We need a radio-controlled tracked robot that children of nine and up build themselves from a beam-and-pin construction set. It's for the toy chain that takes most of our kits. They ask for a lower price every January, so I want it under €16 ex works at 30,000 a year. Tools can be paid back across our other kits wherever the pieces suit them too. It should look like a character: tracks, torso, two arms with claws, and a head with a face. Make it about 220 mm tall to fill the box window, with a tracked base inside 150 x 150 mm seen from above, and under 500 g in all.

It has to do 0.3 m/s and turn on the spot, on hard floors and short carpet, for at least 15 minutes a charge. Our battery paperwork covers 3.7 V, so stay there, and plan on 2.7 W average in play. It charges from the USB micro-B leads that we already buy. The 2.4 GHz handset exists, so leave that out. Head, arms and claws must stay in whatever pose they're put, with 10 g in each hand. Everything the child builds has to fit the sets they own, and go together and come apart without tools: 8 mm hole spacing, 7.8 mm thick beams, 4.9 mm round holes, 4.8 mm cross axles. EN 71 and EN 62115 apply.

We're an injection moulder with small presses that run one material at a time. The packing line can spare about five minutes of hand assembly per kit, so spend that only on what a child shouldn't do.

# The design

**What the floor and the hands ask**

The hardest drive case is turning on the spot. At the 500 g limit the robot weighs 4.9 N. With 96 mm of track on the floor and a friction of 1.0, the turning moment is 1.0 × 4.9 × 0.096 / 4 = 0.118 N m. Tracks 88 mm apart must each push 0.118 / 0.088 = 1.3 N. One sprocket turn moves the track 120 mm, an effective radius of 19.1 mm, so each sprocket needs about 26 N mm plus chain drag.

For the arms, the worst pose is straight out. 10 g at 105 mm asks 10 N mm, and the arm's own 23 g or so at 50 mm asks another 11. The shoulder must hold about 22 N mm.

**A base that uses the whole 150 mm**

The axles stand 88 mm apart and the links reach about 24 mm beyond them, which makes 136 mm. Moving each axle out by one hole gives 152 mm, over the limit. It is the same across: 136 mm over the side trim, and 152 mm one hole wider.

I considered a one-piece rubber belt. It needs its own tool for one length only, and must be stretched, which loads the plain bearings. Moulded links suit any kit, and the child snaps them together. Each track has 25 acetal links at 12 mm pitch.

Pegs of 2.4 mm run in 2.6 mm eyes, so each pulled hinge gives 0.1 mm. The eyes are set 0.05 mm short, which halves the growth of the chain to 25 × 0.05 = 1.25 mm, and there is no tensioner. Two horns on each link straddle the wheels. They reach 6 mm past the hinge line, and so overlap a rim by about 4 mm.

**One closed box for everything electrical**

Separate motors and a battery box would put leads and plugs through a structure that a child builds. Instead, one module holds both motors, gears, cell and board. It is 39.8 mm wide, between tracks that leave 50 mm.

Two size 130 motors end to end are 50 mm long before their shafts, so they don't fit. They lie across the module one in front of the other, facing opposite ways. Above them a 1.3 mm deck carries the cell and keeps leads out of the gears.

**Three gear stages, not two**

The motor runs free at 13,000 rpm and is rated at 0.7 N mm. Two stages of 4:1 would give 0.7 × 16 × 0.8 = 9 N mm, far below 26. Three stages of 10:40, 10:40 and 14:48 reduce 54.9 times and give 31 N mm. Free speed is 237 rpm, or 0.47 m/s. At rated torque the motor drops by 0.7/3.7, which leaves 0.38 m/s at a full 3.7 V.

At stall the output is 0.16 N m, so the last mesh carries 0.162 / 0.012 = 13.5 N on teeth of module 0.5 and 4 mm face. That is roughly 20 to 25 MPa at the root, which acetal and nylon bear. The two plastics alternate along the train, so that unlike teeth run together. The stepped gears turn on 2 mm steel pins. The output gear turns in the shell, and its cross socket takes a standard axle to the sprocket.

**Joints that stay put without motors**

Servos in the arms would add motors, gears and leads across every joint, and the price rules them out. Friction does the work instead.

At shoulder and elbow a 10.2 mm ball snaps into a fork, whose cheeks pinch it by 0.3 mm and hold it against a rubber pad. We can't mould two materials at once, so the pad is a separate TPE piece with a stem that presses in. I estimate 60 N mm of hold against the 22 needed.

Claws and neck use the kit's own pins as both bearing and brake. The pins' ribs measure 4.98 mm in a 4.9 mm hole.

**A body from pieces that other kits can use**

A moulded torso shell would be a large tool for this robot alone. I build the torso from beams, 56 mm wide below the shoulders, with two bent beams facing each other on each side. The blade panels on the tracks serve again as antennas, with the hands swapped, which saves separate tools for the antennas.

All these pieces are injection moulded. Beams, blocks and wheels are ABS. Pins, axles and links are acetal, which slides and springs back. Lamps are polycarbonate. Full-thickness beams have 3 mm pockets from both faces between their holes, which leave a 1.8 mm web and less thick plastic to sink. Their faces have 0.6° of draft, but their pin holes keep a straight land of 5.8 mm for grip.

A pin's round beads stand 0.2 mm outside the hole on each side. The 1 mm slit lets each leg give 0.5 mm, so pins click in and pull out by hand.

**Cell, board and leads**

15 minutes at 2.7 W takes 0.68 Wh. The 500 mAh pouch cell holds 1.85 Wh, and the surplus covers ageing and hard play.

One two-layer FR4 board carries radio, charger, switch, micro-B socket and two motor bridges. Each motor has a resettable fuse that holds 0.5 A, just above the 0.48 A at rated torque. A warm module lowers that hold, so the fuse must be sized again for heat, and still trip at a stall's 1.3 A. Two leads run to each motor and three to the cell, all with keyed plugs, and none crosses a joint. Motors, cell, switch, plugs, screws and steel pins are bought.

**Who assembles what**

The packing line builds only the module:

1. Cell, gear pins and motors go into the gear frame.
2. The right gears and right shell go on, and the module is turned over.
3. The left gears, board and plugs follow.
4. The left shell closes it with four screws.

Dowels lead each shell before any bearing seat is reached. For service, the module comes out of the robot, the same four screws free the left shell, and the cell unplugs.

The child builds the torso, each track frame with its chain, the head and the arms, in that order. Each chain is made in three lengths: two are laid on the sprocket, and the third hooks over the idler and clicks shut at both ends.

**Check against the brief**

- Price under €16 at 30,000 a year: not costed. Unpowered joints, shared shapes and child assembly serve it. There are 83 moulded shapes, so it depends on other kits sharing the tools. It must be costed before tools are ordered.
- Height about 220 mm: met, at about 211 mm with the head raised and 217 mm with it level.
- Base within 150 x 150 mm: met, 136 x 136 mm.
- Under 500 g: met on estimate. The nominal figure is 400 g and a piece-by-piece tally gives about 446 g; to be weighed.
- 0.3 m/s: not shown. The 0.38 m/s leaves out the supply: a stall of 1.3 A instead of 1.9 A means about 0.9 Ω, which at 0.48 A leaves 0.33 m/s, and less with both motors running. That must be worked out, and the resistance cut if it falls short.
- Turning on the spot: 26 N mm plus chain drag against 31 rated, so to be tested on carpet; drag above 5 N mm needs a stronger motor. Acetal treads may slip on glossy floors; if so, the links need rubber plugs, which aren't in the model yet.
- 15 minutes: met by calculation, about 41 minutes at 2.7 W.
- 3.7 V: met. 2.7 W average: to be tested; I expect 1.8 to 3.0 W.
- Micro-B charging and the 2.4 GHz handset: provided for; pairing to be tested.
- Poses with 10 g: to be tested. The thumb holds an estimated 6.6 N mm against 3.9, and the head asks about 10 N mm when nodded fully forward. One long pin through its post would grip along 5.6 mm of its ribs, against 1.65 mm for each of the thumb's two, and so hold about 6.6 / 2 × 5.6 / 1.65 = 11 N mm, which leaves next to nothing for wear. The head therefore nods on two pins, whose short cross ends sit in its post and turn with it. Each grips along 5.2 mm in its own side of the neck, and together they should hold about 2 × 6.6 / 2 × 5.2 / 1.65 = 21 N mm. They rub acetal on acetal, so the test must include their hold after wear. Strained plastic also relaxes, so each hold must be worked out after months of rest, the thumb's first.
- Fit with existing sets: met in hole, axle and beam sizes, but grip faces must be moulded to 0.02 mm. Spacing is missed at the last holes of the waist crank, shoulder crank and thin lever, which stand 10, 12 and 10 mm on instead of 8; they must be redrawn on the grid.
- Building and taking apart without tools: to be tested with children. Some axles need an estimated 35 N.
- EN 71 and EN 62115: to be tested. The cell is behind screws.
- Single-material presses: met, as each moulded shape is one plastic.
- Five minutes of assembly: to be timed.

Two other weak spots remain. The centre of mass is about 73 mm high and 32 mm ahead of the sprockets, so the robot rears at 32/73 = 0.44 g. The controller therefore takes 0.3 s to reach full speed, which is 0.16 g, and there is no tail skid. On a stiff supply a stalled motor can draw 1.9 A, slightly over the bridge's 1.8 A, until its fuse trips. On the robot's own cell, through fuses and leads, it draws about 1.3 A, or 1.3 × 4.2 / 3.7 = 1.5 A when fully charged, which the bridge can carry. Children will block a track, so the heat in the closed module must be tested with a track held fast before release.

design.py (build123d, millimetres) builds the pieces and their assembly, and ends with product, the parts list, where each made piece names the folder of its shop programs. Its other words: bodies: what moves as one, the first standing still; joins: how the copies of a body hold; joints: a tree, each at 0 in the pose drawn; loops: pins that close a linkage; couples: gears, screws, belts and cables; rolls: how it runs on the floor; cables: drawn only; order: each copy with the way it comes from, and how far; show: about six seconds of the product at work; along: threaded on before the wire is fixed; yearly: how many are made in a year; spec: the ratings, loads, sizes and flows of such a product; drives: what moves each axis; tools: tool points with their payload. Part 1 of 3:

FILE: design.py
"""Tracked building-block robot: a kit of moulded beams, pins and axles round one power module."""

import math
from dataclasses import dataclass, field, replace
from functools import cache

from build123d import *


# Standard faces of the studless brick system. Its grip fits come apart by hand, and need these faces moulded to 0.02.
PITCH = 8
HALF = PITCH / 2
BEAM_W, BEAM_T, THIN_T = 7.4, 7.8, 3.9
HOLE_D, HOLE_LAND, RECESS_D, RECESS_H = 4.9, 5.8, 6.2, 0.8  # pin hole, its length without draft, and its counterbores
AXLE_D, AXLE_ARM, AXLE_LENGTHS = 4.78, 1.8, (2, 3, 4, 5, 6, 7, 9, 13)  # cross axle; lengths in holes
CROSS_D, CROSS_ARM = 4.72, 1.9  # cross hole: one pair of its arms grips the axle by their tips
FREE_D, FREE_ARM = 4.88, 1.83  # the other pair clears the tips, so that the wall can spring oval, and takes the torque on its flanks
BAR_D = 3.1  # bore of pins and studs
END_GAP, LEAD_IN, FINE_LEAD_IN = 0.1, 0.5, 0.3  # every piece ends short of its grid line; chamfers on shaft ends and on small bores
DRAFT, SHUT_OFF = 0.6, 4  # on faces, and where the mould's halves shut on each other
SLOPE = math.tan(math.radians(DRAFT))

# Beams and connectors
POCKET_W, POCKET_H, RING_D = 4.7, 3.0, 6.8  # coring between the holes
WAIST_FOOT, SHOULDER_FOOT, LEVER_FOOT = 10, 12, 10  # last holes of the two cranks and the thin lever
TUBE_D, JOINER_D, SOCKET_H, CONNECTOR_L = 7.2, 8, 8, 12
ELBOW_SPAN, ELBOW_R, JOINER_BORE = 12, 8, 2.4
BUMPER_EDGE, BUMPER_STEP = 0.6, 1.2  # the bumper's beams have square heads, and the middle one stands proud
HUB_NECK_D, HUB_STUB, TRIPLE_ARMS = 6, 5.3, (0, 120, 240)
BUSH_WAIST, BUSH_RIM = 6.7, 1.2
SPOOL_D, SPOOL_WAIST, SPOOL_RIM = 11.4, 9, 2.4
DISC_D, DISC_RIM, DISC_DISH = 11, 1.1, 1.0

# Pins
PIN_D, RIB_D, RIB_W, RIB_ANGLE = 4.78, 4.98, 0.6, 20  # the ribs stand in two opposite pairs, so that pin and hole can spring oval
COLLAR_D, COLLAR_H, GATE_SINK = 5.9, 0.8, 0.5  # a gate that would rub lies on a flat so deep
BEAD_D, BEAD_L, BEAD_RISE, SLIT_W, SLIT_L = 5.3, 0.9, 0.35, 1.0, 5.2  # each leg gives 0.2 of its 0.5 to pass a pin hole: the beads ask 10 to 12 N, in or out
STUD_D, STUD_H = 4.97, 3.9

# Ball joints, limb and panels
BALL_D, BALL_FLAT, BALL_FLOOR = 10.2, 4.0, 3.4
FORK_W, FORK_T, FORK_ROOT, FORK_FLOOR, FORK_LAND, FORK_FLARE = 9.2, 14.4, 6.3, 1, 4.2, 22  # both ball sockets; the cheeks flare beyond their land
FORK_CROSS, FORK_CROSS_H, FORK_SLOT_L, FORK_RECESS = 8, 2, 2, 0.9  # on the oval cheeks of the shoulder
CUP_D, CUP_T, CUP_CHEEK_D, CUP_MOUTH_D, CUP_L = 18, 14.8, 13.4, 7.4, 14  # the round cheeks of the elbow
CUP_BARREL_D, CUP_BARREL_Y, CUP_FOOT_T, CUP_CROSS_H = 8.4, (-8.4, 7.6), 2.4, 4
SEAT_D, BALL_PINCH = 4.9, 0.3  # the cheeks press with 14 N each, which keeps the ball on its pad: the joint holds 60 N mm
FORK_GAP = math.sqrt((BALL_D - BALL_PINCH) ** 2 - SEAT_D**2)
PAD_D, PAD_T, PAD_STEM_D, PAD_PRESS = 4.4, 1.7, 2, 0.08  # the rubber pad that brakes the ball, squeezed 0.5
LIMB_TOP, LIMB_L, LIMB_LUG, LIMB_HOLES = 9, 20.5, 8, (9, 17)  # from the shoulder's ball to the ladder, and on it
ROD_D, ROD_PITCH, RUNG_T, LIMB_HEAD, WINDOW_W, WINDOW_H = 6.6, 9.6, 1.4, 6.4, 3.4, 4.4
PANEL_L, PANEL_W, PANEL_H, PANEL_T, PANEL_CREST_W, PANEL_BLEND = 52, 24.6, 10.8, 1.3, 6, 2.5
PANEL_KNEE, PANEL_RAKE = (10.6, 2.8), 4  # the crease above each long edge; the upper end is cut back at the crest
PANEL_BOSSES, PANEL_STAND = (31, 39), 2.8
FAIRING_L, FAIRING_R, FAIRING_T, FAIRING_FACE, FAIRING_HOLES, FAIRING_LUG = 39, 32, 1.2, 3.8, (20, 28), 0.6
FAIRING_RIB = 2.4
FAIRING_OUTLINE = [(END_GAP, -3.7, 0), (FAIRING_L, -3.7, 3), (FAIRING_L - 1, 6.5, 6), (END_GAP, 12.5, 2)]  # along, across, corner radius
HOOD_R, HOOD_T, HOOD_L, HOOD_LAP = 16.5, 1.4, 12, 4
HOOD_LUGS = [(12, 4), (4, 12)]

# Face and trim
TOOTH_SECTIONS = [(1, 7.0, 7.0), (7, 7.4, 6.4), (14, 4.8, 4.2), (20, 1.6, 1.6)]  # along, wide, thick
EYE_D, EYE_PLATE_D, EYE_T, EYE_WALL = 16, 16.4, 3.2, 1.2
DOME_D, DOME_L, DOME_ROUND = 6.4, 7.4, 2.4
CLEAR_D, CLEAR_T, CLEAR_STUD_H, CLEAR_STEM = 7.8, 2, 1.7, 5  # the stem passes the waist of its cross hole
WAIST_TEETH, WAIST_MODULE, WAIST_FACE_D, WAIST_LAND = 12, 1, 10.6, 2.6

# Track
LINK_W, LINK_PITCH, LINK_GAP = 38, 12, 0.6
PLATE_Z, PLATE_T, TREAD_H, TREAD_W, TREAD_ROWS, TREAD_RAMP = 2.8, 1.2, 1.0, 0.9, 4, 2.5
TREAD_RING_D, TREAD_BOSS_D, TREAD_PIP_D = 7.6, 4.8, 2.4
BARREL_D, BARREL_W, PEG_D, CLIP_D, CLIP_T, EYE_HOLE_D, THROAT_W, LINK_PLAY = 3.6, 7.8, 2.4, 5, 1.4, 2.6, 1.8, 0.2
EYE_SET = 0.05  # the eyes lie this much short of the pitch, so that a pulled chain grows by only 1.3
NOTCH_L = 2.9  # from a hinge to the end of its notch
GUIDE_D, GUIDE_TIP_D, GUIDE_LAND, GUIDE_H, GUIDE_TIP_X = 8.2, 6.4, 2, 6, 5.9  # a horn on the boss of each pin hole, from the hinge line
SPROCKET_TEETH, SPROCKET_D, WHEEL_W, WHEEL_WEB, WHEEL_RIM, TOOTH_CORE_D = 10, 40.8, 7.2, 1.6, 1.4, 1.9
TOOTH_TIP_W, RIM_BEVEL = 3.6, 0.8  # teeth and rims taper, and so find their way between the horns
PITCH_R = LINK_PITCH / 2 / math.sin(math.pi / SPROCKET_TEETH)
IDLER_D, ROLLER_D = 35.1, 29.9
CHAIN_LINKS, GROUND_LINKS, WHEEL_LINKS = 25, 8, 4
CHAIN_CUTS, CHAIN_WAYS, CHAIN_SWING = (-1, 3, 10), (-52, 30), 4  # the hinges where its three lengths meet, and the angles at which they go on

# Places on the grid, in holes: x to the robot's left, y to its back, z up
TRACK_X, WHEEL_Y, WHEEL_Z, ROLLER_Z, TIE_Y = 5.5, 5.5, 3, 5, -2.5
SHOULDER_Z, NECK_Y, NOD_Z, BACK_Y, BUMPER_Z, RAIL_Z, BAR_Z = 17, 3, 19, 6, 5, 15, 18.5
RING_X, INNER_FRAME_X, OUTER_FRAME_X = 3, 3, 7
EYE_AT, FACE_Y = (2.5, 2.5), -4  # in the head, from its nodding axis
SHOULDER = (6.2, 3, SHOULDER_Z - SHOULDER_FOOT / PITCH)
UPPER_ARM_L, FOREARM_L = 4.75, 3.75

HEAD_TURN, HEAD_NOD = -10, -17
BROW_ANGLE, CARRIER_SLANT = 37, 45
ANTENNA_POSE = {"right": (17, 18), "left": (28, 18)}  # lean and rake: each is set by hand on its pins
ARM_POSE = {"right": (-38, 27, 12), "left": (-54, -2, -8)}  # about x, y and z
ELBOW_POSE = {"right": (-15, -9, 43), "left": (22, 13, 27)}  # twist, sideways, down from square
CLAW_POSE = {"right": (-11, 14), "left": (-12, 16)}  # fingers, thumb

# Power module, in its own frame: x to the back, y up, z to the left, origin on the drive axles
CASE_X, CASE_Y, CASE_HALF = (-39.9, 15.9), (-15.9, 51.9), 19.9
CASE_R, CASE_WALL, CASE_SIDE, CASE_DRAFT, REBATE, REBATE_FLARE = 3.9, 1.8, 1.6, 1, 0.85, 20
INSIDE = CASE_HALF - CASE_SIDE
POSTS, POST_D, WELL_D, HEAD_SEAT, PILOT_L = [(-36, -12), (12, -12), (-36, 48), (12, 38)], 6.6, 4.6, 2.4, 8
SCREW_D, SCREW_L, SCREW_HEAD_D, SCREW_HEAD_H, PILOT_D, CLEARANCE_D = 2.2, 9.5, 4.2, 1.83, 1.65, 2.4
CASE_HOLES = [(-24, 0), (8, 0), (-16, -8), (-28, 48), (-20, 48)]  # a triangle for the track frame, and two for the torso
SPARE_HOLE = (-4, 32)  # the open pin hole above the right track
DOWELS, DOWEL_D, DOWEL_BOSS_D, DOWEL_GRIP, DOWEL_SLOT = [(-33, 3), (-12, 29)], 3, 5.4, 8, 0.5  # they lead each shell before any seat is reached, the second in a slot
MODULE, SHIFT, BACKLASH, PRESSURE_ANGLE = 0.5, 0.3, 0.05, 20
PINION_TEETH, WHEEL_TEETH, SECOND_TEETH, OUTPUT_TEETH = 10, 40, 14, 48
RATIO = (WHEEL_TEETH / PINION_TEETH) ** 2 * OUTPUT_TEETH / SECOND_TEETH
SECOND_ANGLE, FIRST_SPREAD, MOTOR_SPREAD = 141, 65, 10
OUTPUT_Z, SECOND_Z, FIRST_Z, PINION_Z = (5.6, 9.6), (5.6, 11, 14.2), (10.6, 14.8, 17.6), (14.2, 18)  # the output wheel runs clear under the right first gear
GEAR_WEB, GEAR_RIM, GEAR_HUB_D, END_PLAY, RUN_PLAY = 1.4, 1.2, 4.4, 0.2, 0.2
WHEEL_TIP_D, TIP_ROOM = MODULE * (WHEEL_TEETH + 2 - 2 * SHIFT), 0.4  # room round the first gear's teeth, whose nylon swells
OUTPUT_HUB_D, JOURNAL_D, STUB_D, STUB_L = 8.8, 7, 3, 3.6
GEAR_PIN_D, GEAR_PIN_L, GEAR_PIN_Z, GEAR_PIN_GRIP = 2, 16, 2.8, 2.4  # each is shut in between frame and shell
PIN_PRESS_D, PIN_SEAT_D, PIN_BOSS_D, SHAFT_PRESS_D = 1.97, 2.2, 3.9, 1.96  # the frame places the pins, and the shell only steadies their tips
FRAME_T, DECK_X, DECK_Y = 1.5, (-37.7, 8.4), (35.7, 37)  # the deck walls motors and gears off from cell, board and leads
LEAD_NOTCH_W, LEAD_NOTCH_L, FENCE_T, FENCE_L, FENCE_PLAY = 2.4, 2.8, 1.1, 16, 0.25
MOTOR_D, MOTOR_FLATS, MOTOR_L, MOTOR_CAP, MOTOR_TABS = 20.1, 15.1, 25, 5, 3  # size 130
MOTOR_SHAFT_D, MOTOR_SHAFT_L, MOTOR_BOSS_D, MOTOR_BOSS_H = 2, 9, 6.1, 1.6
MOTOR_TAB_X, MOTOR_TAB_W = 0.33 * MOTOR_D, 2
MOTOR_RIB_X, MOTOR_RIB_D, MOTOR_PINCH = 5, 1.0, 0.04
MOTOR_RPM, MOTOR_TORQUE, MOTOR_STALL, EFFICIENCY = 13000, 0.0007, 0.0037, 0.8
MOTOR_Z, MOTOR_STOPS, MOTOR_STOP_D, MOTOR_RING_D = 9.8, [(-8, -1.5), (8, -1.5)], 2.6, 8.4
RAMP_SECONDS = 0.3  # the controller's least time from rest to full speed, or back: 0.16 g, where the robot rears at 0.4
CELL_L, CELL_W, CELL_T, CELL_X, CELL_ROOM = 37, 30, 5, -37.8, 0.5  # size 503035; its foil has at least this room all round, and above to swell
FENCE_X = CELL_X + CELL_L + FENCE_PLAY
TAPE_L, TAPE_W, TAPE_T = 30, 16, 0.2
BOARD_X, BOARD_Y, BOARD_W, BOARD_T, BOARD_R = (-15, 13.6), 44, 36, 1.0, 1
RAIL_W, RAIL_LIP, RAIL_FUNNEL, RAIL_L = 3, 1.2, 0.7, {"right": 6, "left": 2.5}  # the right shell alone holds the board upright
PORT_Y, PORT_W = (44.6, 48.6), 21  # one slot for the switch's lever and the USB micro-B socket
PLUG_Y, PLUG_W, PLUG_DEPTH = (41.2, 51.4), 23, 0.7  # recess for a micro-B plug's 10.6 x 8.5 body
LIGHT_D, LIGHT_L, LIGHT_PRESS, LIGHT_FLANGE_D = 2.5, 5.6, 0.05, 3.8
WIRE_D, BEND_R = 1, 3

# On the board: x to the left, y to the back, from the drive axles
SWITCH_AT, USB_AT, LED_AT = (-6, 10.8), (5.6, 10.9), (13.5, 10)
SWITCH_L, SWITCH_W, SWITCH_H, LEVER_L, LEVER_W, LEVER_T, SWITCH_TRAVEL = 8.6, 4.4, 4.5, 4, 2, 1.5, 2
SWITCH_PINS, SWITCH_LEGS, SWITCH_PIN_HOLE, SWITCH_LEG_HOLE = (-2, 0, 2), (-4.1, 4.1), 0.9, 1.5
TONGUE_X, TONGUE_END = (-11.5, 0.5), -32  # it carries the motors' sockets
SOCKETS = {"motor": (2, 1.5, 6.8, 6.1, 2), "cell": (3, 2, 7.9, 7.6, 4.8)}  # Pico-Lock 1.5 and PH 2.0: ways, pitch, width, depth, height
SOCKET_WALL, PLUG_PROUD, PLUG_GRIP = 0.4, 2, 0.04
MOTOR_SOCKETS, CELL_SOCKET = {"right": (-0.3, -27.4), "left": (-0.3, -18.3)}, (6.5, 4.6)  # their mouths face left; the cell's is on the underside
CELL_PIN_SET, CELL_PIN_HOLE = 6.2, 0.8

ORIGIN, X, Y, Z = (0, 0, 0), Vector(1, 0, 0), Vector(0, 1, 0), Vector(0, 0, 1)
SIDES = {"right": -1, "left": 1}
ON_BASE = Align.CENTER, Align.CENTER, Align.MIN
UNDER_TOP = Align.CENTER, Align.CENTER, Align.MAX


def polar(radius, angle, centre=(0, 0)):
    return centre[0] + radius * math.cos(math.radians(angle)), centre[1] + radius * math.sin(math.radians(angle))


def gear_train(side):
    """Centres of the second gear, the first gear and the motor; the left motor lies in front of the right one."""
    stage = MODULE * (PINION_TEETH + WHEEL_TEETH) / 2
    second = polar(MODULE * (SECOND_TEETH + OUTPUT_TEETH) / 2, SECOND_ANGLE)
    first = polar(stage, 90 + side * FIRST_SPREAD, second)
    return second, first, polar(stage, 90 + side * MOTOR_SPREAD, first)


# ---------------------------------------------------------------- features that the pieces share


def turned(profile):
    """A body about z from its half section, as (radius, z)."""
    with BuildPart() as body:
        with BuildSketch(Plane.XZ):
            Polygon(*profile, align=None)
        revolve(axis=Axis.Z)
    return body.part


def both_ways(half):
    """A half section from its part above z = 0."""
    return half + [(r, -z) for r, z in reversed(half) if z]


def drafted(diameter, start, end):
    """A boss or core pin that has its diameter at its free end and widens to its start."""
    return turned([(0, start), (diameter / 2 + SLOPE * abs(end - start), start), (diameter / 2, end), (0, end)])


def spigot(diameter, start, end):
    """A drafted boss with a lead-in at its free end."""
    r, back = diameter / 2, end - math.copysign(LEAD_IN, end - start)
    return turned([(0, start), (r + SLOPE * abs(back - start), start), (r, back), (r - LEAD_IN, end), (0, end)])


def lead_in(diameter, mouth, way=1, size=FINE_LEAD_IN):
    """The chamfer at the mouth of a bore that runs from there along z (way 1) or against it (-1)."""
    r, deep = diameter / 2, mouth + way * (size + END_GAP)
    return turned([(0, mouth), (r + size, mouth), (r - END_GAP, deep), (0, deep)])


def cross_section(diameter, arm):
    with BuildSketch() as section:
        Rectangle(diameter + 1, arm)
        Rectangle(arm, diameter + 1)
        Circle(diameter / 2, mode=Mode.INTERSECT)
    return section.sketch


def cross_opening():
    """The section of a cross hole: its gripping arms lie along x, its free ones along y."""
    with BuildSketch() as opening:
        for diameter, arm, angle in ((CROSS_D, CROSS_ARM, 0), (FREE_D, FREE_ARM, 90)):
            with BuildSketch():
                Rectangle(diameter + 1, arm, rotation=angle)
                Circle(diameter / 2, mode=Mode.INTERSECT)
    return opening.sketch


@cache
def pin_hole(length=BEAM_T):
    floor = length / 2 - RECESS_H
    bore = [(HOLE_D / 2, floor)]
    if floor > HOLE_LAND / 2:
        bore = [(HOLE_D / 2, HOLE_LAND / 2), (HOLE_D / 2 + END_GAP / 2 + SLOPE * (floor - HOLE_LAND / 2), floor)]
    mouth = [(RECESS_D / 2, floor), (RECESS_D / 2 + END_GAP / 2, length / 2), (0, length / 2)]
    return turned(both_ways(bore + mouth))


@cache
def cross_hole(length=BEAM_T):
    with BuildPart() as hole:
        extrude(cross_opening(), length / 2 + END_GAP, both=True, taper=-DRAFT)
    return hole.part


@cache
def cross_socket(depth, draft=0):
    """A blind cross hole with its floor at z = -depth and its mouth at z = 0."""
    with BuildPart() as hole:
        extrude(Plane.XY.offset(-depth) * cross_opening(), depth + END_GAP, taper=-draft)
    return hole.part


@cache
def cross_shaft(start, end):
    """A length of cross axle along z, chamfered at its end, and at its start if that lies below z = 0."""
    r, first = AXLE_D / 2, LEAD_IN * (start < 0)
    foot = [(r - first, start), (r, start + first)] if first else [(r, start)]
    with BuildPart() as shaft:
        add(turned([(0, start), *foot, (r, end - LEAD_IN), (r - LEAD_IN, end), (0, end)]))
        extrude(cross_section(2 * AXLE_D, AXLE_ARM), 2 * end, both=True, mode=Mode.INTERSECT)
    return shaft.part


@cache
def pin_end(holes):
    """Half a pin from z = 0 up: collar, ribbed shank, and two legs whose round beads click into the counterbore and cam out again."""
    end, r = holes * PITCH - END_GAP, PIN_D / 2
    foot, crest = end - BEAD_L, end - BEAD_L / 2
    shank = [(BAR_D / 2 - SLOPE * end, 0), (COLLAR_D / 2, 0), (COLLAR_D / 2, COLLAR_H), (r, COLLAR_H), (r, crest)]
    with BuildPart() as bead:
        with BuildSketch(Plane.XZ):
            with BuildLine():
                ThreePointArc((r - BEAD_RISE, foot), (r, crest), (r - BEAD_RISE, end))
                Polyline((r - BEAD_RISE, end), (r - LEAD_IN, end), (r - LEAD_IN, foot), (r - BEAD_RISE, foot))
            make_face()
        revolve(axis=Axis.Z)
        split(bisect_by=Plane.YZ)
    with BuildPart() as pin:
        add(turned([*shank, (r - BEAD_RISE - END_GAP / 2, end), (BAR_D / 2, end)]))
        with PolarLocations((BEAD_D - PIN_D) / 2, 2):  # a bead is the shank's own circle set outward, so it passes whole when its leg gives
            add(bead.part)
        with BuildSketch(Plane.XY.offset(COLLAR_H + LEAD_IN)):
            Rectangle(2 * RIB_D, RIB_W, rotation=RIB_ANGLE)
            Rectangle(2 * RIB_D, RIB_W, rotation=-RIB_ANGLE)
            Circle(RIB_D / 2, mode=Mode.INTERSECT)
            Circle(r - END_GAP, mode=Mode.SUBTRACT)
        extrude(amount=foot - COLLAR_H - 2 * LEAD_IN)
        with Locations((0, 0, end)):
            Box(SLIT_W, 2 * BEAD_D, SLIT_L, align=UNDER_TOP, mode=Mode.SUBTRACT)
    return pin.part


@cache
def hollow_stud():
    """A hollow stud below z = 0 that is pressed into a pin hole."""
    tip = STUD_D / 2 - SLOPE * STUD_H
    chamfered = [(tip, LEAD_IN / 2 - STUD_H), (tip - LEAD_IN / 2, -STUD_H)]
    return turned([(BAR_D / 2 - END_GAP, 0), (STUD_D / 2, 0), *chamfered, (BAR_D / 2 - END_GAP / 2, -STUD_H)])


@cache
def hub():
    """The round body of one hole."""
    return turned(both_ways([(BEAM_W / 2, 0), (BEAM_W / 2 - SLOPE * BEAM_T / 2, BEAM_T / 2), (0, BEAM_T / 2)]))


def facing(point, way):
    """A place whose z points along a way that lies in the XY plane."""
    return Plane(point, x_dir=Z, z_dir=way).location


def gear_outline(teeth, module, shift=0.0):
    """Involute teeth, the first of them on +x."""
    alpha, pitch_r = math.radians(PRESSURE_ANGLE), module * teeth / 2
    base, root = pitch_r * math.cos(alpha), pitch_r - module * (1.25 - shift)
    tip = pitch_r + module * (1 + shift - max(shift, 0) / 3)

    def half_tooth(r):
        roll = math.acos(min(1, base / r))
        thick = (math.pi / 2 + 2 * shift * math.tan(alpha) - BACKLASH / module) / teeth
        return math.degrees(thick + math.tan(alpha) - alpha - math.tan(roll) + roll)

    radii = root, (root + tip) / 2, tip
    with BuildSketch() as outline:
        with BuildLine():
            for k in range(teeth):
                rising = [polar(r, 360 * k / teeth - half_tooth(r)) for r in radii]
                falling = [polar(r, 360 * k / teeth + half_tooth(r)) for r in reversed(radii)]
                ThreePointArc(*rising)
                Line(rising[-1], falling[0])
                ThreePointArc(*falling)
                Line(falling[-1], polar(root, 360 * (k + 1) / teeth - half_tooth(root)))
        make_face()
    return outline.sketch


# ---------------------------------------------------------------- beams and cross blocks


def leg(holes, start=(0, 0), angle=0, step=PITCH):
    """A row of holes: o a pin hole, + a cross hole, | a cross hole at right angles, - a cross socket in the end."""
    return [(Vector(polar(step * k, angle, start)), Vector(polar(1, angle)), kind) for k, kind in enumerate(holes)]


BEAMS = {
    **{f"beam {n}": [leg("o" * n)] for n in (2, 3, 5, 7, 9, 13, 15)},
    "L beam 2x4": [leg("+ooo"), leg("oo", (3 * PITCH, 0), 90)],
    "L beam 3x3": [leg("+o+"), leg("+o+", (2 * PITCH, 0), 90)],
    "L beam 3x5": [leg("ooooo"), leg("ooo", (4 * PITCH, 0), 90)],
    "bumper beam": [leg("+oo"), leg("oo", (2 * PITCH, 0), 45, math.hypot(2 * PITCH, 2 * PITCH))],
    "bumper L": [leg("ooooo"), leg("ooo", (4 * PITCH, 0), 90)],
    "carrier": [leg("+oo", angle=CARRIER_SLANT), leg("oo+", polar(2 * PITCH, CARRIER_SLANT), -CARRIER_SLANT)],
    "double bent beam": [
        leg("+oooooo"),
        leg("oo", (6 * PITCH, 0), 45, math.hypot(2 * PITCH, 2 * PITCH)),
        leg("oo+", (8 * PITCH, 2 * PITCH), 90),
    ],
    "waist crank": [leg("oooo"), leg("oo", (3 * PITCH, 0), 90, WAIST_FOOT)],
    "shoulder crank": [leg("ooo"), leg("o+", (2 * PITCH, 0), 90, SHOULDER_FOOT)],
    "thin lever": [leg("++"), leg("+o", (PITCH, 0), 0, LEVER_FOOT)],
    "thin beam 3": [leg("+++")],
    "thin beam 5": [leg("oooo+")],
    "thin L beam": [leg("+o+"), leg("++", (2 * PITCH, 0), 90)],
    "cross block 2": [leg("o|")],
    "cross block 3": [leg("oo|")],
    "chest block": [leg("|o|")],
    "neck block": [leg("o|o")],
    "yoke block": [leg("oo||o")],
    "T block": [leg("ooo", (0, -PITCH), 90), leg("o|")],
    "corner block": [leg("-o"), leg("-o", angle=90)],
    "knuckle block": [leg("+o"), leg("+|", angle=90)],
}


def stations(shape):
    """Each hole of a beam once, as (place, way of its leg, kind)."""
    found = {}
    for row in BEAMS[shape]:
        for place, way, kind in row:
            found.setdefault((round(place.X, 3), round(place.Y, 3)), (place, way, kind))
    return list(found.values())


def thickness(shape):
    return THIN_T if shape.startswith("thin") else BEAM_T


@cache
def coring(span, *kinds):
    """Between two holes, on both faces: a recess that joins their counterbores, and a pocket that cores out the rest."""
    top = BEAM_T / 2
    with BuildPart() as upper:
        for depth, ringed in ((POCKET_H, "o+"), (RECESS_H, "+")):
            with BuildPart():
                with BuildSketch(Plane.XY.offset(top)):
                    Rectangle(span + 2 * END_GAP, POCKET_W)
                extrude(amount=POCKET_H, dir=-Z, taper=2 * DRAFT)
                split(bisect_by=Plane.XY.offset(top - depth))
                for x, kind in zip((-span / 2, span / 2), kinds):
                    if kind in ringed:
                        add(Pos(x, 0) * drafted(RING_D, 0, top), mode=Mode.SUBTRACT)
    return upper.part + mirror(upper.part, Plane.XY, mode=Mode.PRIVATE)


def square_ends(row):
    """An end with a hole at right angles is square seen from the side, and round about its own hole."""
    return [(row[k][0], row[k][1] * sign) for k, sign in ((0, -1), (-1, 1)) if row[k][2] == "|"]


def beam(shape, square=None):
    """square: the two corners of a rectangle that squares off a part of its outline."""
    thick, rows, holes = thickness(shape), BEAMS[shape], stations(shape)
    spans = [(a, b) for row in rows for a, b in zip(row, row[1:]) if a[2] in "o+" and b[2] in "o+"]

    def along(a, b):
        return Plane((a + b) / 2, x_dir=b - a, z_dir=Z).location

    with BuildPart() as part:
        for row in rows:
            with BuildSketch():
                with Locations(along(row[0][0], row[-1][0])):
                    SlotCenterToCenter((row[-1][0] - row[0][0]).length, BEAM_W)
                for place, way in square_ends(row):
                    with Locations(along(place, place + way * BEAM_T / 2)):
                        Rectangle(BEAM_T / 2, BEAM_W)
            extrude(amount=thick / 2, both=True, taper=DRAFT)
        if square:
            low, high = map(Vector, square)
            with BuildSketch():
                with Locations((low + high) / 2):
                    RectangleRounded((high - low).X, (high - low).Y, BUMPER_EDGE)
            extrude(amount=thick / 2, both=True, taper=DRAFT)
        for place, way in sum(map(square_ends, rows), []):
            with BuildSketch(Plane(place, x_dir=way, z_dir=way.cross(Z))):
                Rectangle(BEAM_T, 2 * BEAM_T, align=(Align.MIN, Align.CENTER))
                RectangleRounded(BEAM_T - END_GAP, BEAM_T, BEAM_W / 2, mode=Mode.SUBTRACT)
            extrude(amount=BEAM_W / 2 + END_GAP, both=True, mode=Mode.SUBTRACT)
        for place, way, kind in holes:
            if kind == "o":
                add(Pos(place) * pin_hole(thick), mode=Mode.SUBTRACT)
            elif kind == "+":
                add(Pos(place) * cross_hole(thick), mode=Mode.SUBTRACT)
            elif kind == "|":
                add(facing(place, way.cross(Z)) * cross_hole(), mode=Mode.SUBTRACT)
            else:
                add(facing(place - way * BEAM_W / 2, -way) * cross_socket(SOCKET_H), mode=Mode.SUBTRACT)
        if thick == BEAM_T:
            for a, b in spans:
                add(along(a[0], b[0]) * coring((b[0] - a[0]).length, a[2], b[2]), mode=Mode.SUBTRACT)
    return part.part


def make_beam_2():
    return beam("beam 2")


def make_beam_3():
    return beam("beam 3")


def make_beam_5():
    return beam("beam 5")


def make_beam_7():
    return beam("beam 7")


def make_beam_9():
    return beam("beam 9")


def make_beam_13():
    return beam("beam 13")


def make_beam_15():
    return beam("beam 15")


def make_l_beam_2x4():
    return beam("L beam 2x4")


def make_l_beam_3x3():
    return beam("L beam 3x3")


def make_l_beam_3x5():
    return beam("L beam 3x5")


def make_bumper_beam():
    half = BEAM_W / 2
    return beam("bumper beam", [(-half, -half), (half, half)])


def make_bumper_l():
    half = BEAM_W / 2
    return beam("bumper L", [(4 * PITCH - half, -half), (4 * PITCH + half + BUMPER_STEP, 2 * PITCH + half)])


def make_carrier():
    return beam("carrier")


def make_double_bent_beam():
    return beam("double bent beam")


def make_waist_crank():
    return beam("waist crank")


def make_shoulder_crank():
    return beam("shoulder crank")


def make_thin_lever():
    return beam("thin lever")


def make_thin_beam_3():
    return beam("thin beam 3")


def make_thin_beam_5():
    return beam("thin beam 5")


def make_thin_l_beam():
    return beam("thin L beam")


def make_cross_block_2():
    return beam("cross block 2")


def make_cross_block_3():
    return beam("cross block 3")


def make_chest_block():
    return beam("chest block")


def make_neck_block():
    return beam("neck block")


def make_yoke_block():
    return beam("yoke block")


def make_t_block():
    return beam("T block")


def make_corner_block():
    return beam("corner block")


def make_knuckle_block():
    return beam("knuckle block")


# ---------------------------------------------------------------- pins, axles and bushes


def pin(holes):
    with BuildPart() as part:
        add(pin_end(holes))
        add(pin_end(1), rotation=(180, 0, 0))
        with Locations((COLLAR_D / 2, 0, 0)):  # a flat for the gate
            Box(2 * GATE_SINK, COLLAR_D, 2 * COLLAR_H, mode=Mode.SUBTRACT)
    return part.part


def make_pin():
    return pin(1)


def make_long_pin():
    return pin(2)


def axle_pin(length):
    with BuildPart() as part:
        add(pin_end(1), rotation=(180, 0, 0))
        Cylinder(COLLAR_D / 2, COLLAR_H, align=UNDER_TOP)
        add(cross_shaft(0, length - END_GAP))
    return part.part


def make_axle_pin():
    return axle_pin(PITCH)


def make_nod_pin():
    """Two of these share the cross hole of the head's post."""
    return axle_pin(HALF)


def make_hub_pin():
    with BuildPart() as part:
        add(pin_end(1), rotation=(180, 0, 0))
        with Locations((0, 0, -COLLAR_H)):
            Cylinder(COLLAR_D / 2, PITCH / 2, align=ON_BASE)
        with Locations(Location((0, 0, PITCH / 2), (90, 0, 0))):
            add(hub())
            add(pin_hole(), mode=Mode.SUBTRACT)
    return part.part


def axle(holes):
    with BuildPart() as part:
        add(cross_shaft(END_GAP - holes * PITCH / 2, holes * PITCH / 2 - END_GAP))
    return part.part


def make_axle_2():
    return axle(2)


def make_axle_3():
    return axle(3)


def make_axle_4():
    return axle(4)


def make_axle_5():
    return axle(5)


def make_axle_6():
    return axle(6)


def make_axle_7():
    return axle(7)


def make_axle_9():
    return axle(9)


def make_axle_13():
    return axle(13)


def grooved(diameter, waist, rim, length):
    """A round body with a groove between two rims."""
    half = length / 2
    flank = min((diameter - waist) / 2, half - rim - END_GAP)
    section = [(0, half), (diameter / 2 - 2 * END_GAP, half), (diameter / 2, half - 2 * END_GAP), (diameter / 2, half - rim)]
    return turned(both_ways([*section, (waist / 2, half - rim - flank)]))


def bush(length):
    with BuildPart() as part:
        add(grooved(BEAM_W, BUSH_WAIST, BUSH_RIM, length))
        add(cross_hole(length), mode=Mode.SUBTRACT)
    return part.part


def make_bush():
    return bush(BEAM_T)


def make_half_bush():
    return bush(THIN_T)


def make_round_beam():
    with BuildPart() as part:
        add(hub())
        add(pin_hole(), mode=Mode.SUBTRACT)
    return part.part


def make_spool():
    with BuildPart() as part:
        add(grooved(SPOOL_D, SPOOL_WAIST, SPOOL_RIM, BEAM_T))
        add(pin_hole(), mode=Mode.SUBTRACT)
        with BuildSketch(Plane.XY.offset(BEAM_T / 2 - RECESS_H), Plane.XY.offset(-BEAM_T / 2)):
            Circle(SPOOL_D / 2 - DISC_RIM)
        extrude(amount=RECESS_H, mode=Mode.SUBTRACT)
    return part.part


def make_wrist_disc():
    with BuildPart() as part:
        Cylinder(DISC_D / 2, THIN_T)
        chamfer(part.edges().filter_by(GeomType.CIRCLE), LEAD_IN / 2)
        with BuildSketch(Plane.XY.offset(THIN_T / 2 - DISC_DISH), Plane.XY.offset(-THIN_T / 2)):
            Circle(DISC_D / 2 - DISC_RIM)
        extrude(amount=DISC_DISH, mode=Mode.SUBTRACT)
        add(cross_hole(THIN_T), mode=Mode.SUBTRACT)
    return part.part


# ---------------------------------------------------------------- connectors


def make_pin_joiner():
    with BuildPart() as part:
        Cylinder(JOINER_D / 2, 2 * PITCH - 2 * END_GAP)
        add(pin_hole(2 * PITCH - 2 * END_GAP), mode=Mode.SUBTRACT)
        Box(HOLE_D + END_GAP, 2 * BEAM_W, 2 * (RECESS_H + END_GAP), mode=Mode.SUBTRACT)  # the window that the beads click into
    return part.part


def axle_joiner(holes):
    end = holes * PITCH / 2 - END_GAP
    depth = min(SOCKET_H, end)
    with BuildPart() as part:
        add(turned(both_ways([(0, end), (TUBE_D / 2, end), (TUBE_D / 2, end - PITCH + 1), (BUSH_WAIST / 2, end - PITCH + 0.5)])))
        with Locations((0, 0, end), Location((0, 0, -end), (180, 0, 0))):
            add(cross_socket(depth), mode=Mode.SUBTRACT)
        if end > depth:
            Cylinder(JOINER_BORE / 2, 2 * (end - depth) + 2 * END_GAP, mode=Mode.SUBTRACT)
    return part.part


def make_axle_joiner_2():
    return axle_joiner(2)


def make_axle_joiner_3():
    return axle_joiner(3)


def connector(hole):
    with BuildPart() as part:
        add(hub())
        with Locations(facing((CONNECTOR_L - END_GAP, 0, 0), X)):
            Cylinder(TUBE_D / 2, CONNECTOR_L - END_GAP, align=UNDER_TOP)
            add(cross_socket(SOCKET_H), mode=Mode.SUBTRACT)
        add(hole, mode=Mode.SUBTRACT)
    return part.part


def make_pin_connector():
    return connector(pin_hole())


def make_axle_connector():
    return connector(cross_hole())


def make_triple_connector():
    with BuildPart() as part:
        add(hub())
        for angle in TRIPLE_ARMS:
            way = Vector(polar(1, angle))
            mouth = facing(way * (CONNECTOR_L - END_GAP), way)
            with BuildPart():  # an eight-sided arm
                with BuildSketch(Plane(ORIGIN, x_dir=way, z_dir=Z)):
                    Rectangle(CONNECTOR_L - END_GAP, TUBE_D, align=(Align.MIN, Align.CENTER))
                extrude(amount=TUBE_D / 2, both=True, taper=2 * DRAFT)
                with BuildSketch(mouth):
                    Rectangle(TUBE_D, TUBE_D, rotation=45)
                extrude(amount=CONNECTOR_L, both=True, mode=Mode.INTERSECT)
            if angle:  # cored from behind, as no slide runs at a slant
                with BuildSketch(Plane(way * PITCH, x_dir=way, z_dir=Z).offset(POCKET_H / 2)):
                    Rectangle(POCKET_W + 1, POCKET_H - END_GAP)
                extrude(amount=TUBE_D, dir=-Z, taper=-DRAFT, mode=Mode.SUBTRACT)
            else:
                add(mouth * cross_socket(SOCKET_H), mode=Mode.SUBTRACT)
        add(pin_hole(), mode=Mode.SUBTRACT)
    return part.part


def stub_hub(ways, hole):
    with BuildPart() as part:
        add(hub())
        for way in ways:
            with Locations(facing((0, 0, 0), way)):
                Cylinder(HUB_NECK_D / 2, PITCH / 2 - END_GAP, align=ON_BASE)
                add(cross_shaft(0, PITCH / 2 + HUB_STUB))
        add(hole, mode=Mode.SUBTRACT)
    return part.part


def make_end_hub():
    return stub_hub([X], cross_hole())


def make_lamp_hub():
    return stub_hub([X], pin_hole())


def make_through_hub():
    return stub_hub([X, -X], pin_hole())


def make_elbow():
    """A quarter bend with an axle socket in each end."""
    straight, depth, r = ELBOW_SPAN - ELBOW_R, SOCKET_H - END_GAP, CROSS_D / 2
    with BuildPart() as socket:  # its floor follows the axle's chamfer, and so keeps clear of the bend's skin
        add(cross_socket(depth))
        add(turned([(0, -depth), (r - LEAD_IN + END_GAP, -depth), (r + END_GAP, LEAD_IN - depth), (r + END_GAP, 1), (0, 1)]), mode=Mode.INTERSECT)
    with BuildPart() as part:
        with BuildLine():
            Line((END_GAP, 0), (straight, 0))
            RadiusArc((straight, 0), (ELBOW_SPAN, ELBOW_R), -ELBOW_R)
            Line((ELBOW_SPAN, ELBOW_R), (ELBOW_SPAN, ELBOW_SPAN - END_GAP))
        with BuildSketch(Plane.YZ.offset(END_GAP)):
            Circle(BEAM_W / 2)
        sweep()
        with Locations(facing((END_GAP, 0, 0), -X), facing((ELBOW_SPAN, ELBOW_SPAN - END_GAP, 0), Y)):
            add(socket.part, mode=Mode.SUBTRACT)
    return part.part


# ---------------------------------------------------------------- arms


def make_ball():
    with BuildPart() as part:
        Sphere(BALL_D / 2)
        split(bisect_by=Plane.XY.offset(-BALL_FLAT))
        with Locations(Location((0, 0, -BALL_FLAT), (180, 0, 0))):
            add(cross_socket(BALL_FLAT + BALL_FLOOR), mode=Mode.SUBTRACT)
    return part.part


@cache
def fork_gap():
    """The room between the cheeks of a ball socket: they lie flat round their seats, and flare beyond to lead the ball in and let its stem lean."""
    far, flare = CUP_D, math.tan(math.radians(FORK_FLARE))
    half = [(FORK_LAND, FORK_GAP / 2), (far, FORK_GAP / 2 + flare * (far - FORK_LAND))]
    with BuildPart() as gap:
        add(turned(both_ways([(0, FORK_GAP / 2), *half])))
        split(bisect_by=Plane.YZ, keep=Keep.BOTTOM)
        with BuildSketch(Plane.YZ):
            Polygon(*both_ways(half), *[(-y, z) for y, z in reversed(both_ways(half))], align=None)
        extrude(amount=FORK_ROOT)
    return gap.part


def make_ball_socket():
    """Two oval cheeks that pinch the shoulder's ball between the edges of two holes, and straddle the ladder.

    It is drawn free: each cheek stands 0.17 further out on the ball.
    """
    face, base = FORK_T / 2, LIMB_TOP - END_GAP
    with BuildPart() as part:
        with BuildSketch():
            with Locations((FORK_CROSS / 2, 0)):
                SlotCenterToCenter(FORK_CROSS, FORK_W)
        extrude(amount=face, both=True, taper=DRAFT)
        chamfer(part.faces().filter_by(Plane.XY).edges(), LEAD_IN)
        add(fork_gap(), mode=Mode.SUBTRACT)
        with Locations((base, 0, 0)):
            Box(FORK_W, 2 * FORK_W, ROD_D + 2 * END_GAP, align=(Align.MIN, Align.CENTER, Align.CENTER), mode=Mode.SUBTRACT)
        add(facing((base, 0, 0), X) * cross_shaft(0, HUB_STUB))
        Cylinder(SEAT_D / 2, FORK_T, mode=Mode.SUBTRACT)
        with BuildSketch(Plane.XY.offset(face - FORK_RECESS), Plane.XY.offset(-face)):
            with Locations((FORK_SLOT_L / 2, 0)):
                SlotCenterToCenter(FORK_SLOT_L, SEAT_D + LEAD_IN)
        extrude(amount=FORK_RECESS, mode=Mode.SUBTRACT)
        with Locations(facing((FORK_ROOT, 0, 0), X)):
            Cylinder(PAD_STEM_D / 2, FORK_FLOOR + LEAD_IN, align=ON_BASE, mode=Mode.SUBTRACT)
        with Locations((FORK_CROSS, 0, face), Location((FORK_CROSS, 0, -face), (180, 0, 0))):
            add(cross_socket(FORK_CROSS_H), mode=Mode.SUBTRACT)
    return part.part


def make_elbow_socket():
    """Two domed cheeks round the elbow's ball, on an upright barrel whose oval foot runs back under the ball. It is drawn free, like the shoulder's."""
    end, (low, high) = CUP_L - END_GAP, CUP_BARREL_Y
    barrel, seat = end - CUP_BARREL_D / 2, FORK_GAP / 2 + FORK_RECESS
    with BuildPart() as part:
        with BuildSketch():  # an egg, round about the ball and drawn out toward the barrel
            Ellipse(end - LEAD_IN, CUP_D / 2)
            split(bisect_by=Plane.YZ)
            Circle(CUP_D / 2)
            split(bisect_by=Plane.XZ)
        revolve(axis=Axis.X)
        Box(2 * CUP_D, CUP_D, CUP_T, mode=Mode.INTERSECT)
        add(fork_gap(), mode=Mode.SUBTRACT)
        with BuildSketch():  # the cheeks end in a blunt rim
            with Locations((FORK_ROOT, 0)):
                Rectangle(CUP_D, CUP_D, align=(Align.MAX, Align.CENTER))
                SlotCenterToCenter(2 * FORK_ROOT, CUP_CHEEK_D, mode=Mode.SUBTRACT)
        extrude(amount=CUP_T / 2, both=True, mode=Mode.SUBTRACT)
        with Locations(facing((barrel, low, 0), Y)):
            Cylinder(CUP_BARREL_D / 2, high - low, align=ON_BASE)
        with Locations((FORK_ROOT, 0, 0)):
            Box(BALL_D, BALL_D, FORK_GAP, align=(Align.MAX, Align.CENTER, Align.CENTER), mode=Mode.SUBTRACT)
        with BuildSketch(Plane.XZ.offset(-low)):
            with Locations((barrel / 2, 0)):
                SlotCenterToCenter(barrel, CUP_BARREL_D)
            with Locations((FORK_SLOT_L / 2, 0)):
                SlotCenterToCenter(FORK_SLOT_L, BAR_D + 1, mode=Mode.SUBTRACT)
        extrude(amount=CUP_FOOT_T, dir=Y)
        add(turned(both_ways([(0, CUP_T / 2), (CUP_MOUTH_D / 2, CUP_T / 2), (SEAT_D / 2, seat)])), mode=Mode.SUBTRACT)
        add(facing((end, 0, 0), X) * cross_socket(end - FORK_ROOT - FORK_FLOOR), mode=Mode.SUBTRACT)
        with Locations(facing((FORK_ROOT, 0, 0), X)):
            Cylinder(PAD_STEM_D / 2, FORK_FLOOR, align=ON_BASE, mode=Mode.SUBTRACT)
        with Locations(facing((barrel, low, 0), -Y), facing((barrel, high, 0), Y)):
            add(cross_socket(CUP_CROSS_H), mode=Mode.SUBTRACT)
    return part.part


def make_friction_pad():
    with BuildPart() as part:
        Cylinder(PAD_D / 2, PAD_T, align=ON_BASE)
        Cylinder((PAD_STEM_D + PAD_PRESS) / 2, FORK_FLOOR, align=UNDER_TOP)
    return part.part


def make_limb():
    """A ladder of two hollow rods, with an axle socket in its head, a stub at its foot, and a lug behind for the panel."""
    window, lug_l = (LIMB_L - LIMB_HEAD) / 2 - RUNG_T, LIMB_L - LIMB_HOLES[0] + HALF
    to_ball = UPPER_ARM_L * PITCH - LIMB_TOP - LIMB_L
    with BuildPart() as part:
        with BuildSketch():
            with Locations((LIMB_L - lug_l / 2, 0)):
                Rectangle(lug_l, BEAM_T)
        extrude(amount=LIMB_LUG + BEAM_W / 2, taper=DRAFT)
        fillet(part.edges().filter_by(Axis.Y).group_by(Axis.Z)[-1], BEAM_W / 2 - LEAD_IN)
        with Locations([facing((LIMB_L / 2, y, 0), X) for y in (-ROD_PITCH / 2, ROD_PITCH / 2)]):
            Cylinder(ROD_D / 2, LIMB_L)
        with Locations((LIMB_L / 2, 0, 0)):
            Box(LIMB_L, ROD_PITCH, AXLE_D / 2 + END_GAP, align=UNDER_TOP)
        with Locations((LIMB_HEAD / 2, 0, 0)):
            Box(LIMB_HEAD, ROD_PITCH, ROD_D - END_GAP)
        with Locations((LIMB_HEAD + window + RUNG_T / 2, 0, 0)):
            Box(RUNG_T, ROD_PITCH, (ROD_D - END_GAP) / 2, align=UNDER_TOP)
        with Locations([facing((LIMB_L / 2, y, 0), X) for y in (-ROD_PITCH / 2, ROD_PITCH / 2)]):
            Cylinder(BAR_D / 2, LIMB_L, mode=Mode.SUBTRACT)
        with BuildSketch(Plane.XY.offset(WINDOW_H)):
            with Locations([(LIMB_HEAD + window / 2 + k * (window + RUNG_T), 0) for k in range(2)]):
                Rectangle(window, WINDOW_W)
        extrude(amount=WINDOW_H + ROD_D / 2, dir=-Z, taper=-DRAFT, mode=Mode.SUBTRACT)
        add(facing((0, 0, 0), -X) * cross_socket(HUB_STUB), mode=Mode.SUBTRACT)
        add(facing((LIMB_L, 0, 0), X) * cross_shaft(0, to_ball + BALL_FLOOR - 2 * END_GAP))
        with Locations(facing((LIMB_L, 0, 0), X)):  # round where it stands free of the ball
            Cylinder(AXLE_D / 2 + END_GAP / 2, to_ball - BALL_FLAT - END_GAP, align=ON_BASE)
        with Locations([facing((x, 0, LIMB_LUG), Y) for x in LIMB_HOLES]):
            add(cross_hole(), mode=Mode.SUBTRACT)
    return part.part


def panel_section(inset, below=0):
    """The panel's roof with its flat crest and creased flanks, or the room under it."""
    half = [(PANEL_W / 2, -PANEL_H), (PANEL_W / 2, 0), PANEL_KNEE, (PANEL_CREST_W / 2, PANEL_H)]
    with BuildSketch(Plane.YZ) as section:
        Polygon(*half, *[(-y, z) for y, z in reversed(half)], align=None)
        if inset:
            offset(amount=-inset, kind=Kind.INTERSECTION)
        fillet(section.vertices().filter_by(lambda v: v.Y > PANEL_T), PANEL_BLEND - inset)
        with Locations((0, -below)):
            Rectangle(2 * PANEL_W, 2 * PANEL_H, align=(Align.CENTER, Align.MAX), mode=Mode.SUBTRACT)
    return section.sketch


def make_arm_panel():
    with BuildPart() as part:
        extrude(panel_section(0), PANEL_L, dir=X)
        extrude(panel_section(PANEL_T), PANEL_L, dir=X, mode=Mode.SUBTRACT)
        with BuildSketch(Plane.XZ):
            Polygon((0, 0), (PANEL_RAKE, PANEL_H), (0, PANEL_H), align=None)
        extrude(amount=PANEL_W, both=True, mode=Mode.SUBTRACT)
        with BuildPart():  # two bosses under the crest
            with Locations([(x, 0, 0) for x in PANEL_BOSSES]):
                add(drafted(BUSH_WAIST, PANEL_H, -PANEL_STAND))
            extrude(panel_section(PANEL_T / 2, PANEL_STAND), PANEL_L, dir=X, mode=Mode.INTERSECT)
        with Locations([Location((x, 0, -PANEL_STAND), (180, 0, 0)) for x in PANEL_BOSSES]):
            add(cross_socket(SOCKET_H, DRAFT), mode=Mode.SUBTRACT)
    return part.part


def make_stud():
    with BuildPart() as part:
        Cylinder(CLEAR_D / 2, CLEAR_T, align=ON_BASE)
        with Locations((0, 0, CLEAR_T)):
            Cylinder(PIN_D / 2, CLEAR_STUD_H, align=ON_BASE)
            Cylinder(BAR_D / 2 - 2 * END_GAP, CLEAR_STUD_H, align=ON_BASE, mode=Mode.SUBTRACT)
        add(cross_shaft(0, CLEAR_STEM), rotation=(180, 0, 0))
    return part.part


# ---------------------------------------------------------------- head and trim


def fairing_roll(inset):
    """The cylinder that the fairing's face lies on."""
    with BuildPart() as roll:
        with Locations((FAIRING_L / 2, 0, FAIRING_FACE - FAIRING_R)):
            Cylinder(FAIRING_R - inset, 4 * FAIRING_L, rotation=(0, 90, 0))
    return roll.part

def make_right_fairing():
    first, last = FAIRING_HOLES
    low = -FAIRING_LUG - BEAM_W / 2
    with BuildPart() as part:
        with BuildSketch() as outline:
            Polygon(*[(x, y) for x, y, _ in FAIRING_OUTLINE], align=None)
            for x, y, radius in FAIRING_OUTLINE[1:]:
                fillet(outline.vertices().sort_by_distance((x, y, 0))[0], radius)
        extrude(amount=2 * FAIRING_FACE, both=True)
        add(fairing_roll(0), mode=Mode.INTERSECT)
        add(fairing_roll(FAIRING_T), mode=Mode.SUBTRACT)
        with BuildSketch(Plane.YZ.offset(END_GAP)):  # foot with the axle socket
            Circle(BUSH_WAIST / 2)
            Rectangle(BUSH_WAIST, FAIRING_FACE - FAIRING_T / 2, align=(Align.CENTER, Align.MIN))
        extrude(amount=SOCKET_H + 1)
        add(facing((END_GAP, 0, 0), -X) * cross_socket(SOCKET_H), mode=Mode.SUBTRACT)
        with BuildSketch(Plane.XY.offset(FAIRING_FACE - FAIRING_T / 2)):  # rib from the foot to the lug
            with Locations((SOCKET_H + LEAD_IN, 0)):
                Rectangle(first - SOCKET_H - LEAD_IN, FAIRING_RIB, align=(Align.MIN, Align.CENTER))
        extrude(amount=FAIRING_FACE - FAIRING_T / 2 + FAIRING_LUG, dir=-Z, taper=DRAFT)
        with BuildPart():  # lug with two pin holes
            with BuildSketch(Plane.XY.offset(FAIRING_FACE - FAIRING_T / 2)):
                with Locations(((first + last) / 2, 0)):
                    Rectangle(last - first + BEAM_W, THIN_T)
            lug = extrude(amount=FAIRING_FACE - FAIRING_T / 2 - low, dir=-Z, taper=DRAFT)
            fillet(lug.edges().filter_by(Axis.Y).group_by(Axis.Z)[0], BEAM_W / 2 - LEAD_IN)
        with Locations([facing((x, 0, -FAIRING_LUG), Y) for x in FAIRING_HOLES]):
            Cylinder(HOLE_D / 2, THIN_T + END_GAP, mode=Mode.SUBTRACT)
    return part.part


def make_left_fairing():
    with BuildPart() as part:
        add(mirror(make_right_fairing(), Plane.XZ, mode=Mode.PRIVATE))
    return part.part


def make_eye_hood():
    outer, back = HOOD_R + HOOD_T, BEAM_T / 2
    wall = [(HOOD_R, 0), (HOOD_R + SLOPE * HOOD_L, HOOD_L), (outer - SLOPE * HOOD_L, HOOD_L), (outer, 0)]
    with BuildPart() as part:
        with BuildSketch(Plane.XZ.rotated((0, 0, -HOOD_LAP))):
            Polygon(*wall, (outer - SLOPE * back, -back), (HOOD_R + SLOPE * back, -back), align=None)
        revolve(axis=Axis.Z, revolution_arc=90 + 2 * HOOD_LAP)
        for place in map(Vector, HOOD_LUGS):
            with BuildSketch(Plane(place, x_dir=place, z_dir=Z)):
                Rectangle(HOOD_R + HOOD_T / 2 - place.length, BAR_D, align=(Align.MIN, Align.CENTER))
            extrude(amount=back, both=True, taper=DRAFT)
            add(Pos(place) * hub())
            add(Pos(place) * cross_hole(), mode=Mode.SUBTRACT)
    return part.part


def make_brow_tooth():
    (_, _, _), (neck, wide, _), (middle, narrow, _), _ = TOOTH_SECTIONS
    with BuildPart() as part:
        for x, width, thick in TOOTH_SECTIONS:
            with BuildSketch(Plane.YZ.offset(x)):
                Ellipse(width / 2, thick / 2)
        loft()
        add(hub())
        add(cross_hole(), mode=Mode.SUBTRACT)
        with BuildSketch(Plane.XY.offset(LEAD_IN)):  # cored from behind
            with BuildLine(mode=Mode.PRIVATE):
                core = Line((neck - 2, 0), (middle - 2, 0))
            SlotArc(core, narrow / 2)
        extrude(amount=wide, dir=-Z, taper=-DRAFT, mode=Mode.SUBTRACT)
    return part.part


def make_eye_plate():
    with BuildPart() as part:
        add(drafted(EYE_PLATE_D, 0, EYE_T))
        add(Pos(0, 0, EYE_T) * cross_socket(EYE_T), mode=Mode.SUBTRACT)
        with Locations((PITCH / 2, PITCH / 2), (PITCH / 2, -PITCH / 2)):
            add(hollow_stud())
    return part.part


def make_eye():
    with BuildPart() as part:
        Cylinder(EYE_D / 2, EYE_T, align=ON_BASE)
        fillet(part.edges().sort_by(Axis.Z)[-1], LEAD_IN)
        Cylinder(EYE_D / 2 - EYE_WALL, EYE_T - EYE_WALL, align=ON_BASE, mode=Mode.SUBTRACT)
        with Locations(Location((0, 0, EYE_T - EYE_WALL), (180, 0, 0))):  # a cross stem
            add(cross_shaft(0, 2 * EYE_T - EYE_WALL - END_GAP))
    return part.part


def make_dome():
    with BuildPart() as part:
        add(drafted(DOME_D, 0, DOME_L))
        fillet(part.edges().sort_by(Axis.Z)[-1], DOME_ROUND)
        add(hollow_stud())
        add(drafted(BAR_D - 3 * END_GAP, 0, DOME_L - 1.5), mode=Mode.SUBTRACT)
    return part.part


def make_waist_gear():
    """A double bevel gear."""
    tip = WAIST_MODULE * (WAIST_TEETH / 2 + 1) + END_GAP
    with BuildPart() as part:
        extrude(gear_outline(WAIST_TEETH, WAIST_MODULE), BEAM_T / 2, both=True)
        with BuildSketch(Plane.XY.offset(WAIST_LAND / 2), Plane.XY.offset(-BEAM_T / 2)):  # the teeth run on as ribs to the hub
            Circle(tip)
            with PolarLocations(0, WAIST_TEETH // 2):
                Rectangle(2 * tip + 1, TREAD_W, mode=Mode.SUBTRACT)
        extrude(amount=(BEAM_T - WAIST_LAND) / 2, mode=Mode.SUBTRACT)
        add(turned(both_ways([(0, BEAM_T / 2), (WAIST_FACE_D / 2, BEAM_T / 2), (tip, WAIST_LAND / 2)])), mode=Mode.INTERSECT)
        Cylinder(BUSH_WAIST / 2, BEAM_T)
        add(cross_hole(), mode=Mode.SUBTRACT)
    return part.part


# ---------------------------------------------------------------- tracks


def make_track_link():
    """Hinges at y = -6 (barrel and pegs) and y = 6 (clips), on z = 0; the tread faces +z, and two horns straddle the wheels."""
    hinge, length, top = LINK_PITCH / 2, LINK_PITCH - LINK_GAP, PLATE_Z + PLATE_T
    clip_x, eye, boss = BARREL_W / 2 + LINK_PLAY, hinge - EYE_SET, top + TREAD_H - THIN_T
    with BuildPart() as part:
        with BuildSketch(Plane.XY.offset(top)):
            with GridLocations(0, (length - TREAD_W) / (TREAD_ROWS - 1), 1, TREAD_ROWS):
                Rectangle(LINK_W, TREAD_W)
            Rectangle(2 * PITCH, length - 3 * TREAD_W, mode=Mode.SUBTRACT)
            with GridLocations(2 * PITCH, 0, 2, 1):
                Circle(TREAD_RING_D / 2)
            Circle(TREAD_BOSS_D / 2)
            Circle(TREAD_BOSS_D / 2 - TREAD_W, mode=Mode.SUBTRACT)
        extrude(amount=TREAD_H)
        with BuildSketch(Plane.XZ):  # the ribs run out in ramps, and slide sideways in a turn
            Polygon((-LINK_W / 2, top), (LINK_W / 2, top), (LINK_W / 2 - TREAD_RAMP, top + TREAD_H), (TREAD_RAMP - LINK_W / 2, top + TREAD_H), align=None)
        extrude(amount=length, both=True, mode=Mode.INTERSECT)
        with Locations((0, 0, PLATE_Z)):
            Box(LINK_W, length, PLATE_T, align=ON_BASE)
        with Locations((0, 0, top - TREAD_H / 2)):
            Sphere(TREAD_PIP_D / 2, arc_size1=0)
        with BuildPart():  # a boss under each pin hole, which rises to a flared horn beside the wheels
            tube = [(GUIDE_D / 2, PLATE_Z), (GUIDE_D / 2 - SLOPE * (PLATE_Z + GUIDE_LAND), -GUIDE_LAND), (GUIDE_TIP_D / 2, -GUIDE_H)]
            with GridLocations(2 * PITCH, 0, 2, 1):
                add(turned([(0, PLATE_Z), *tube, (0, -GUIDE_H)]))
            with BuildSketch(Plane.XZ):
                half = [(GUIDE_TIP_X, -GUIDE_H), (PITCH, boss), (2 * PITCH, boss), (2 * PITCH, PLATE_Z)]
                Polygon(*half, *[(-x, z) for x, z in reversed(half)], align=None)
            extrude(amount=length, both=True, mode=Mode.INTERSECT)
        with BuildSketch(Plane.XY.offset(PLATE_Z)):
            with Locations((0, -hinge)):
                Rectangle(2 * (clip_x + CLIP_T + LINK_PLAY), 2 * NOTCH_L)
            with Locations((0, hinge)):
                Rectangle(2 * clip_x, 2 * NOTCH_L)
        extrude(amount=PLATE_T + TREAD_H, mode=Mode.SUBTRACT)
        with BuildSketch(Plane.YZ):  # the barrel that the sprocket drives, and the tongue that carries it
            with Locations((-hinge, 0)):
                Circle(BARREL_D / 2)
            back, front, root = -hinge - BARREL_D / 2, BARREL_D / 2 - hinge, NOTCH_L - hinge
            Polygon((back, 0), (front, 0), (front, PLATE_Z), (root, PLATE_Z), (root, top), (back + 1, top), (back, top - 2), align=None)
        extrude(amount=BARREL_W / 2, both=True)
        with BuildSketch(Plane.XZ.offset(hinge - NOTCH_L)):  # draft on the tongue
            for side in SIDES.values():
                Polygon((side * BARREL_W / 2, 0), (side * BARREL_W / 2, top), (side * (BARREL_W / 2 - END_GAP), top), align=None)
        extrude(amount=2 * NOTCH_L, mode=Mode.SUBTRACT)
        with Locations((0, -hinge, 0)):
            Cylinder(PEG_D / 2, 2 * (clip_x + CLIP_T), rotation=(0, 90, 0))
        with BuildPart():  # clips, open toward the wheels, with a flared throat
            with BuildSketch(Plane.YZ):
                with Locations((eye, 0)):
                    Circle(CLIP_D / 2)
                Polygon((0, PLATE_Z), (eye - CLIP_D / 2, 0), (eye, 0), (length / 2, PLATE_Z), align=None)
                with Locations((eye, 0)):
                    Circle(EYE_HOLE_D / 2, mode=Mode.SUBTRACT)
                    half = [(THROAT_W / 2, 0), (THROAT_W / 2, -EYE_HOLE_D / 2), (EYE_HOLE_D / 2 + END_GAP, -CLIP_D / 2)]
                    Polygon(*half, *[(-y, z) for y, z in reversed(half)], align=None, mode=Mode.SUBTRACT)
            extrude(amount=LINK_W / 2, both=True)
            with BuildSketch(Plane.XY.offset(PLATE_Z)):
                with GridLocations(2 * clip_x + CLIP_T, 0, 2, 1):
                    Rectangle(CLIP_T, 2 * LINK_PITCH)
            extrude(amount=PLATE_Z + CLIP_D / 2, dir=-Z, taper=1.5 * DRAFT, mode=Mode.INTERSECT)
            with BuildSketch(Plane.XZ):  # their inner faces are chamfered, so that no tooth finds a ledge
                half = [(clip_x, -EYE_HOLE_D / 2), (clip_x + CLIP_T / 2, -CLIP_D / 2)]
                Polygon(*half, *[(-x, z) for x, z in reversed(half)], align=None)
            extrude(amount=LINK_PITCH, both=True, mode=Mode.SUBTRACT)
        with GridLocations(2 * PITCH, 0, 2, 1):
            add(drafted(HOLE_D, -GUIDE_H, top), mode=Mode.SUBTRACT)
            add(drafted(RECESS_D, top + TREAD_H, top), mode=Mode.SUBTRACT)
    return part.part
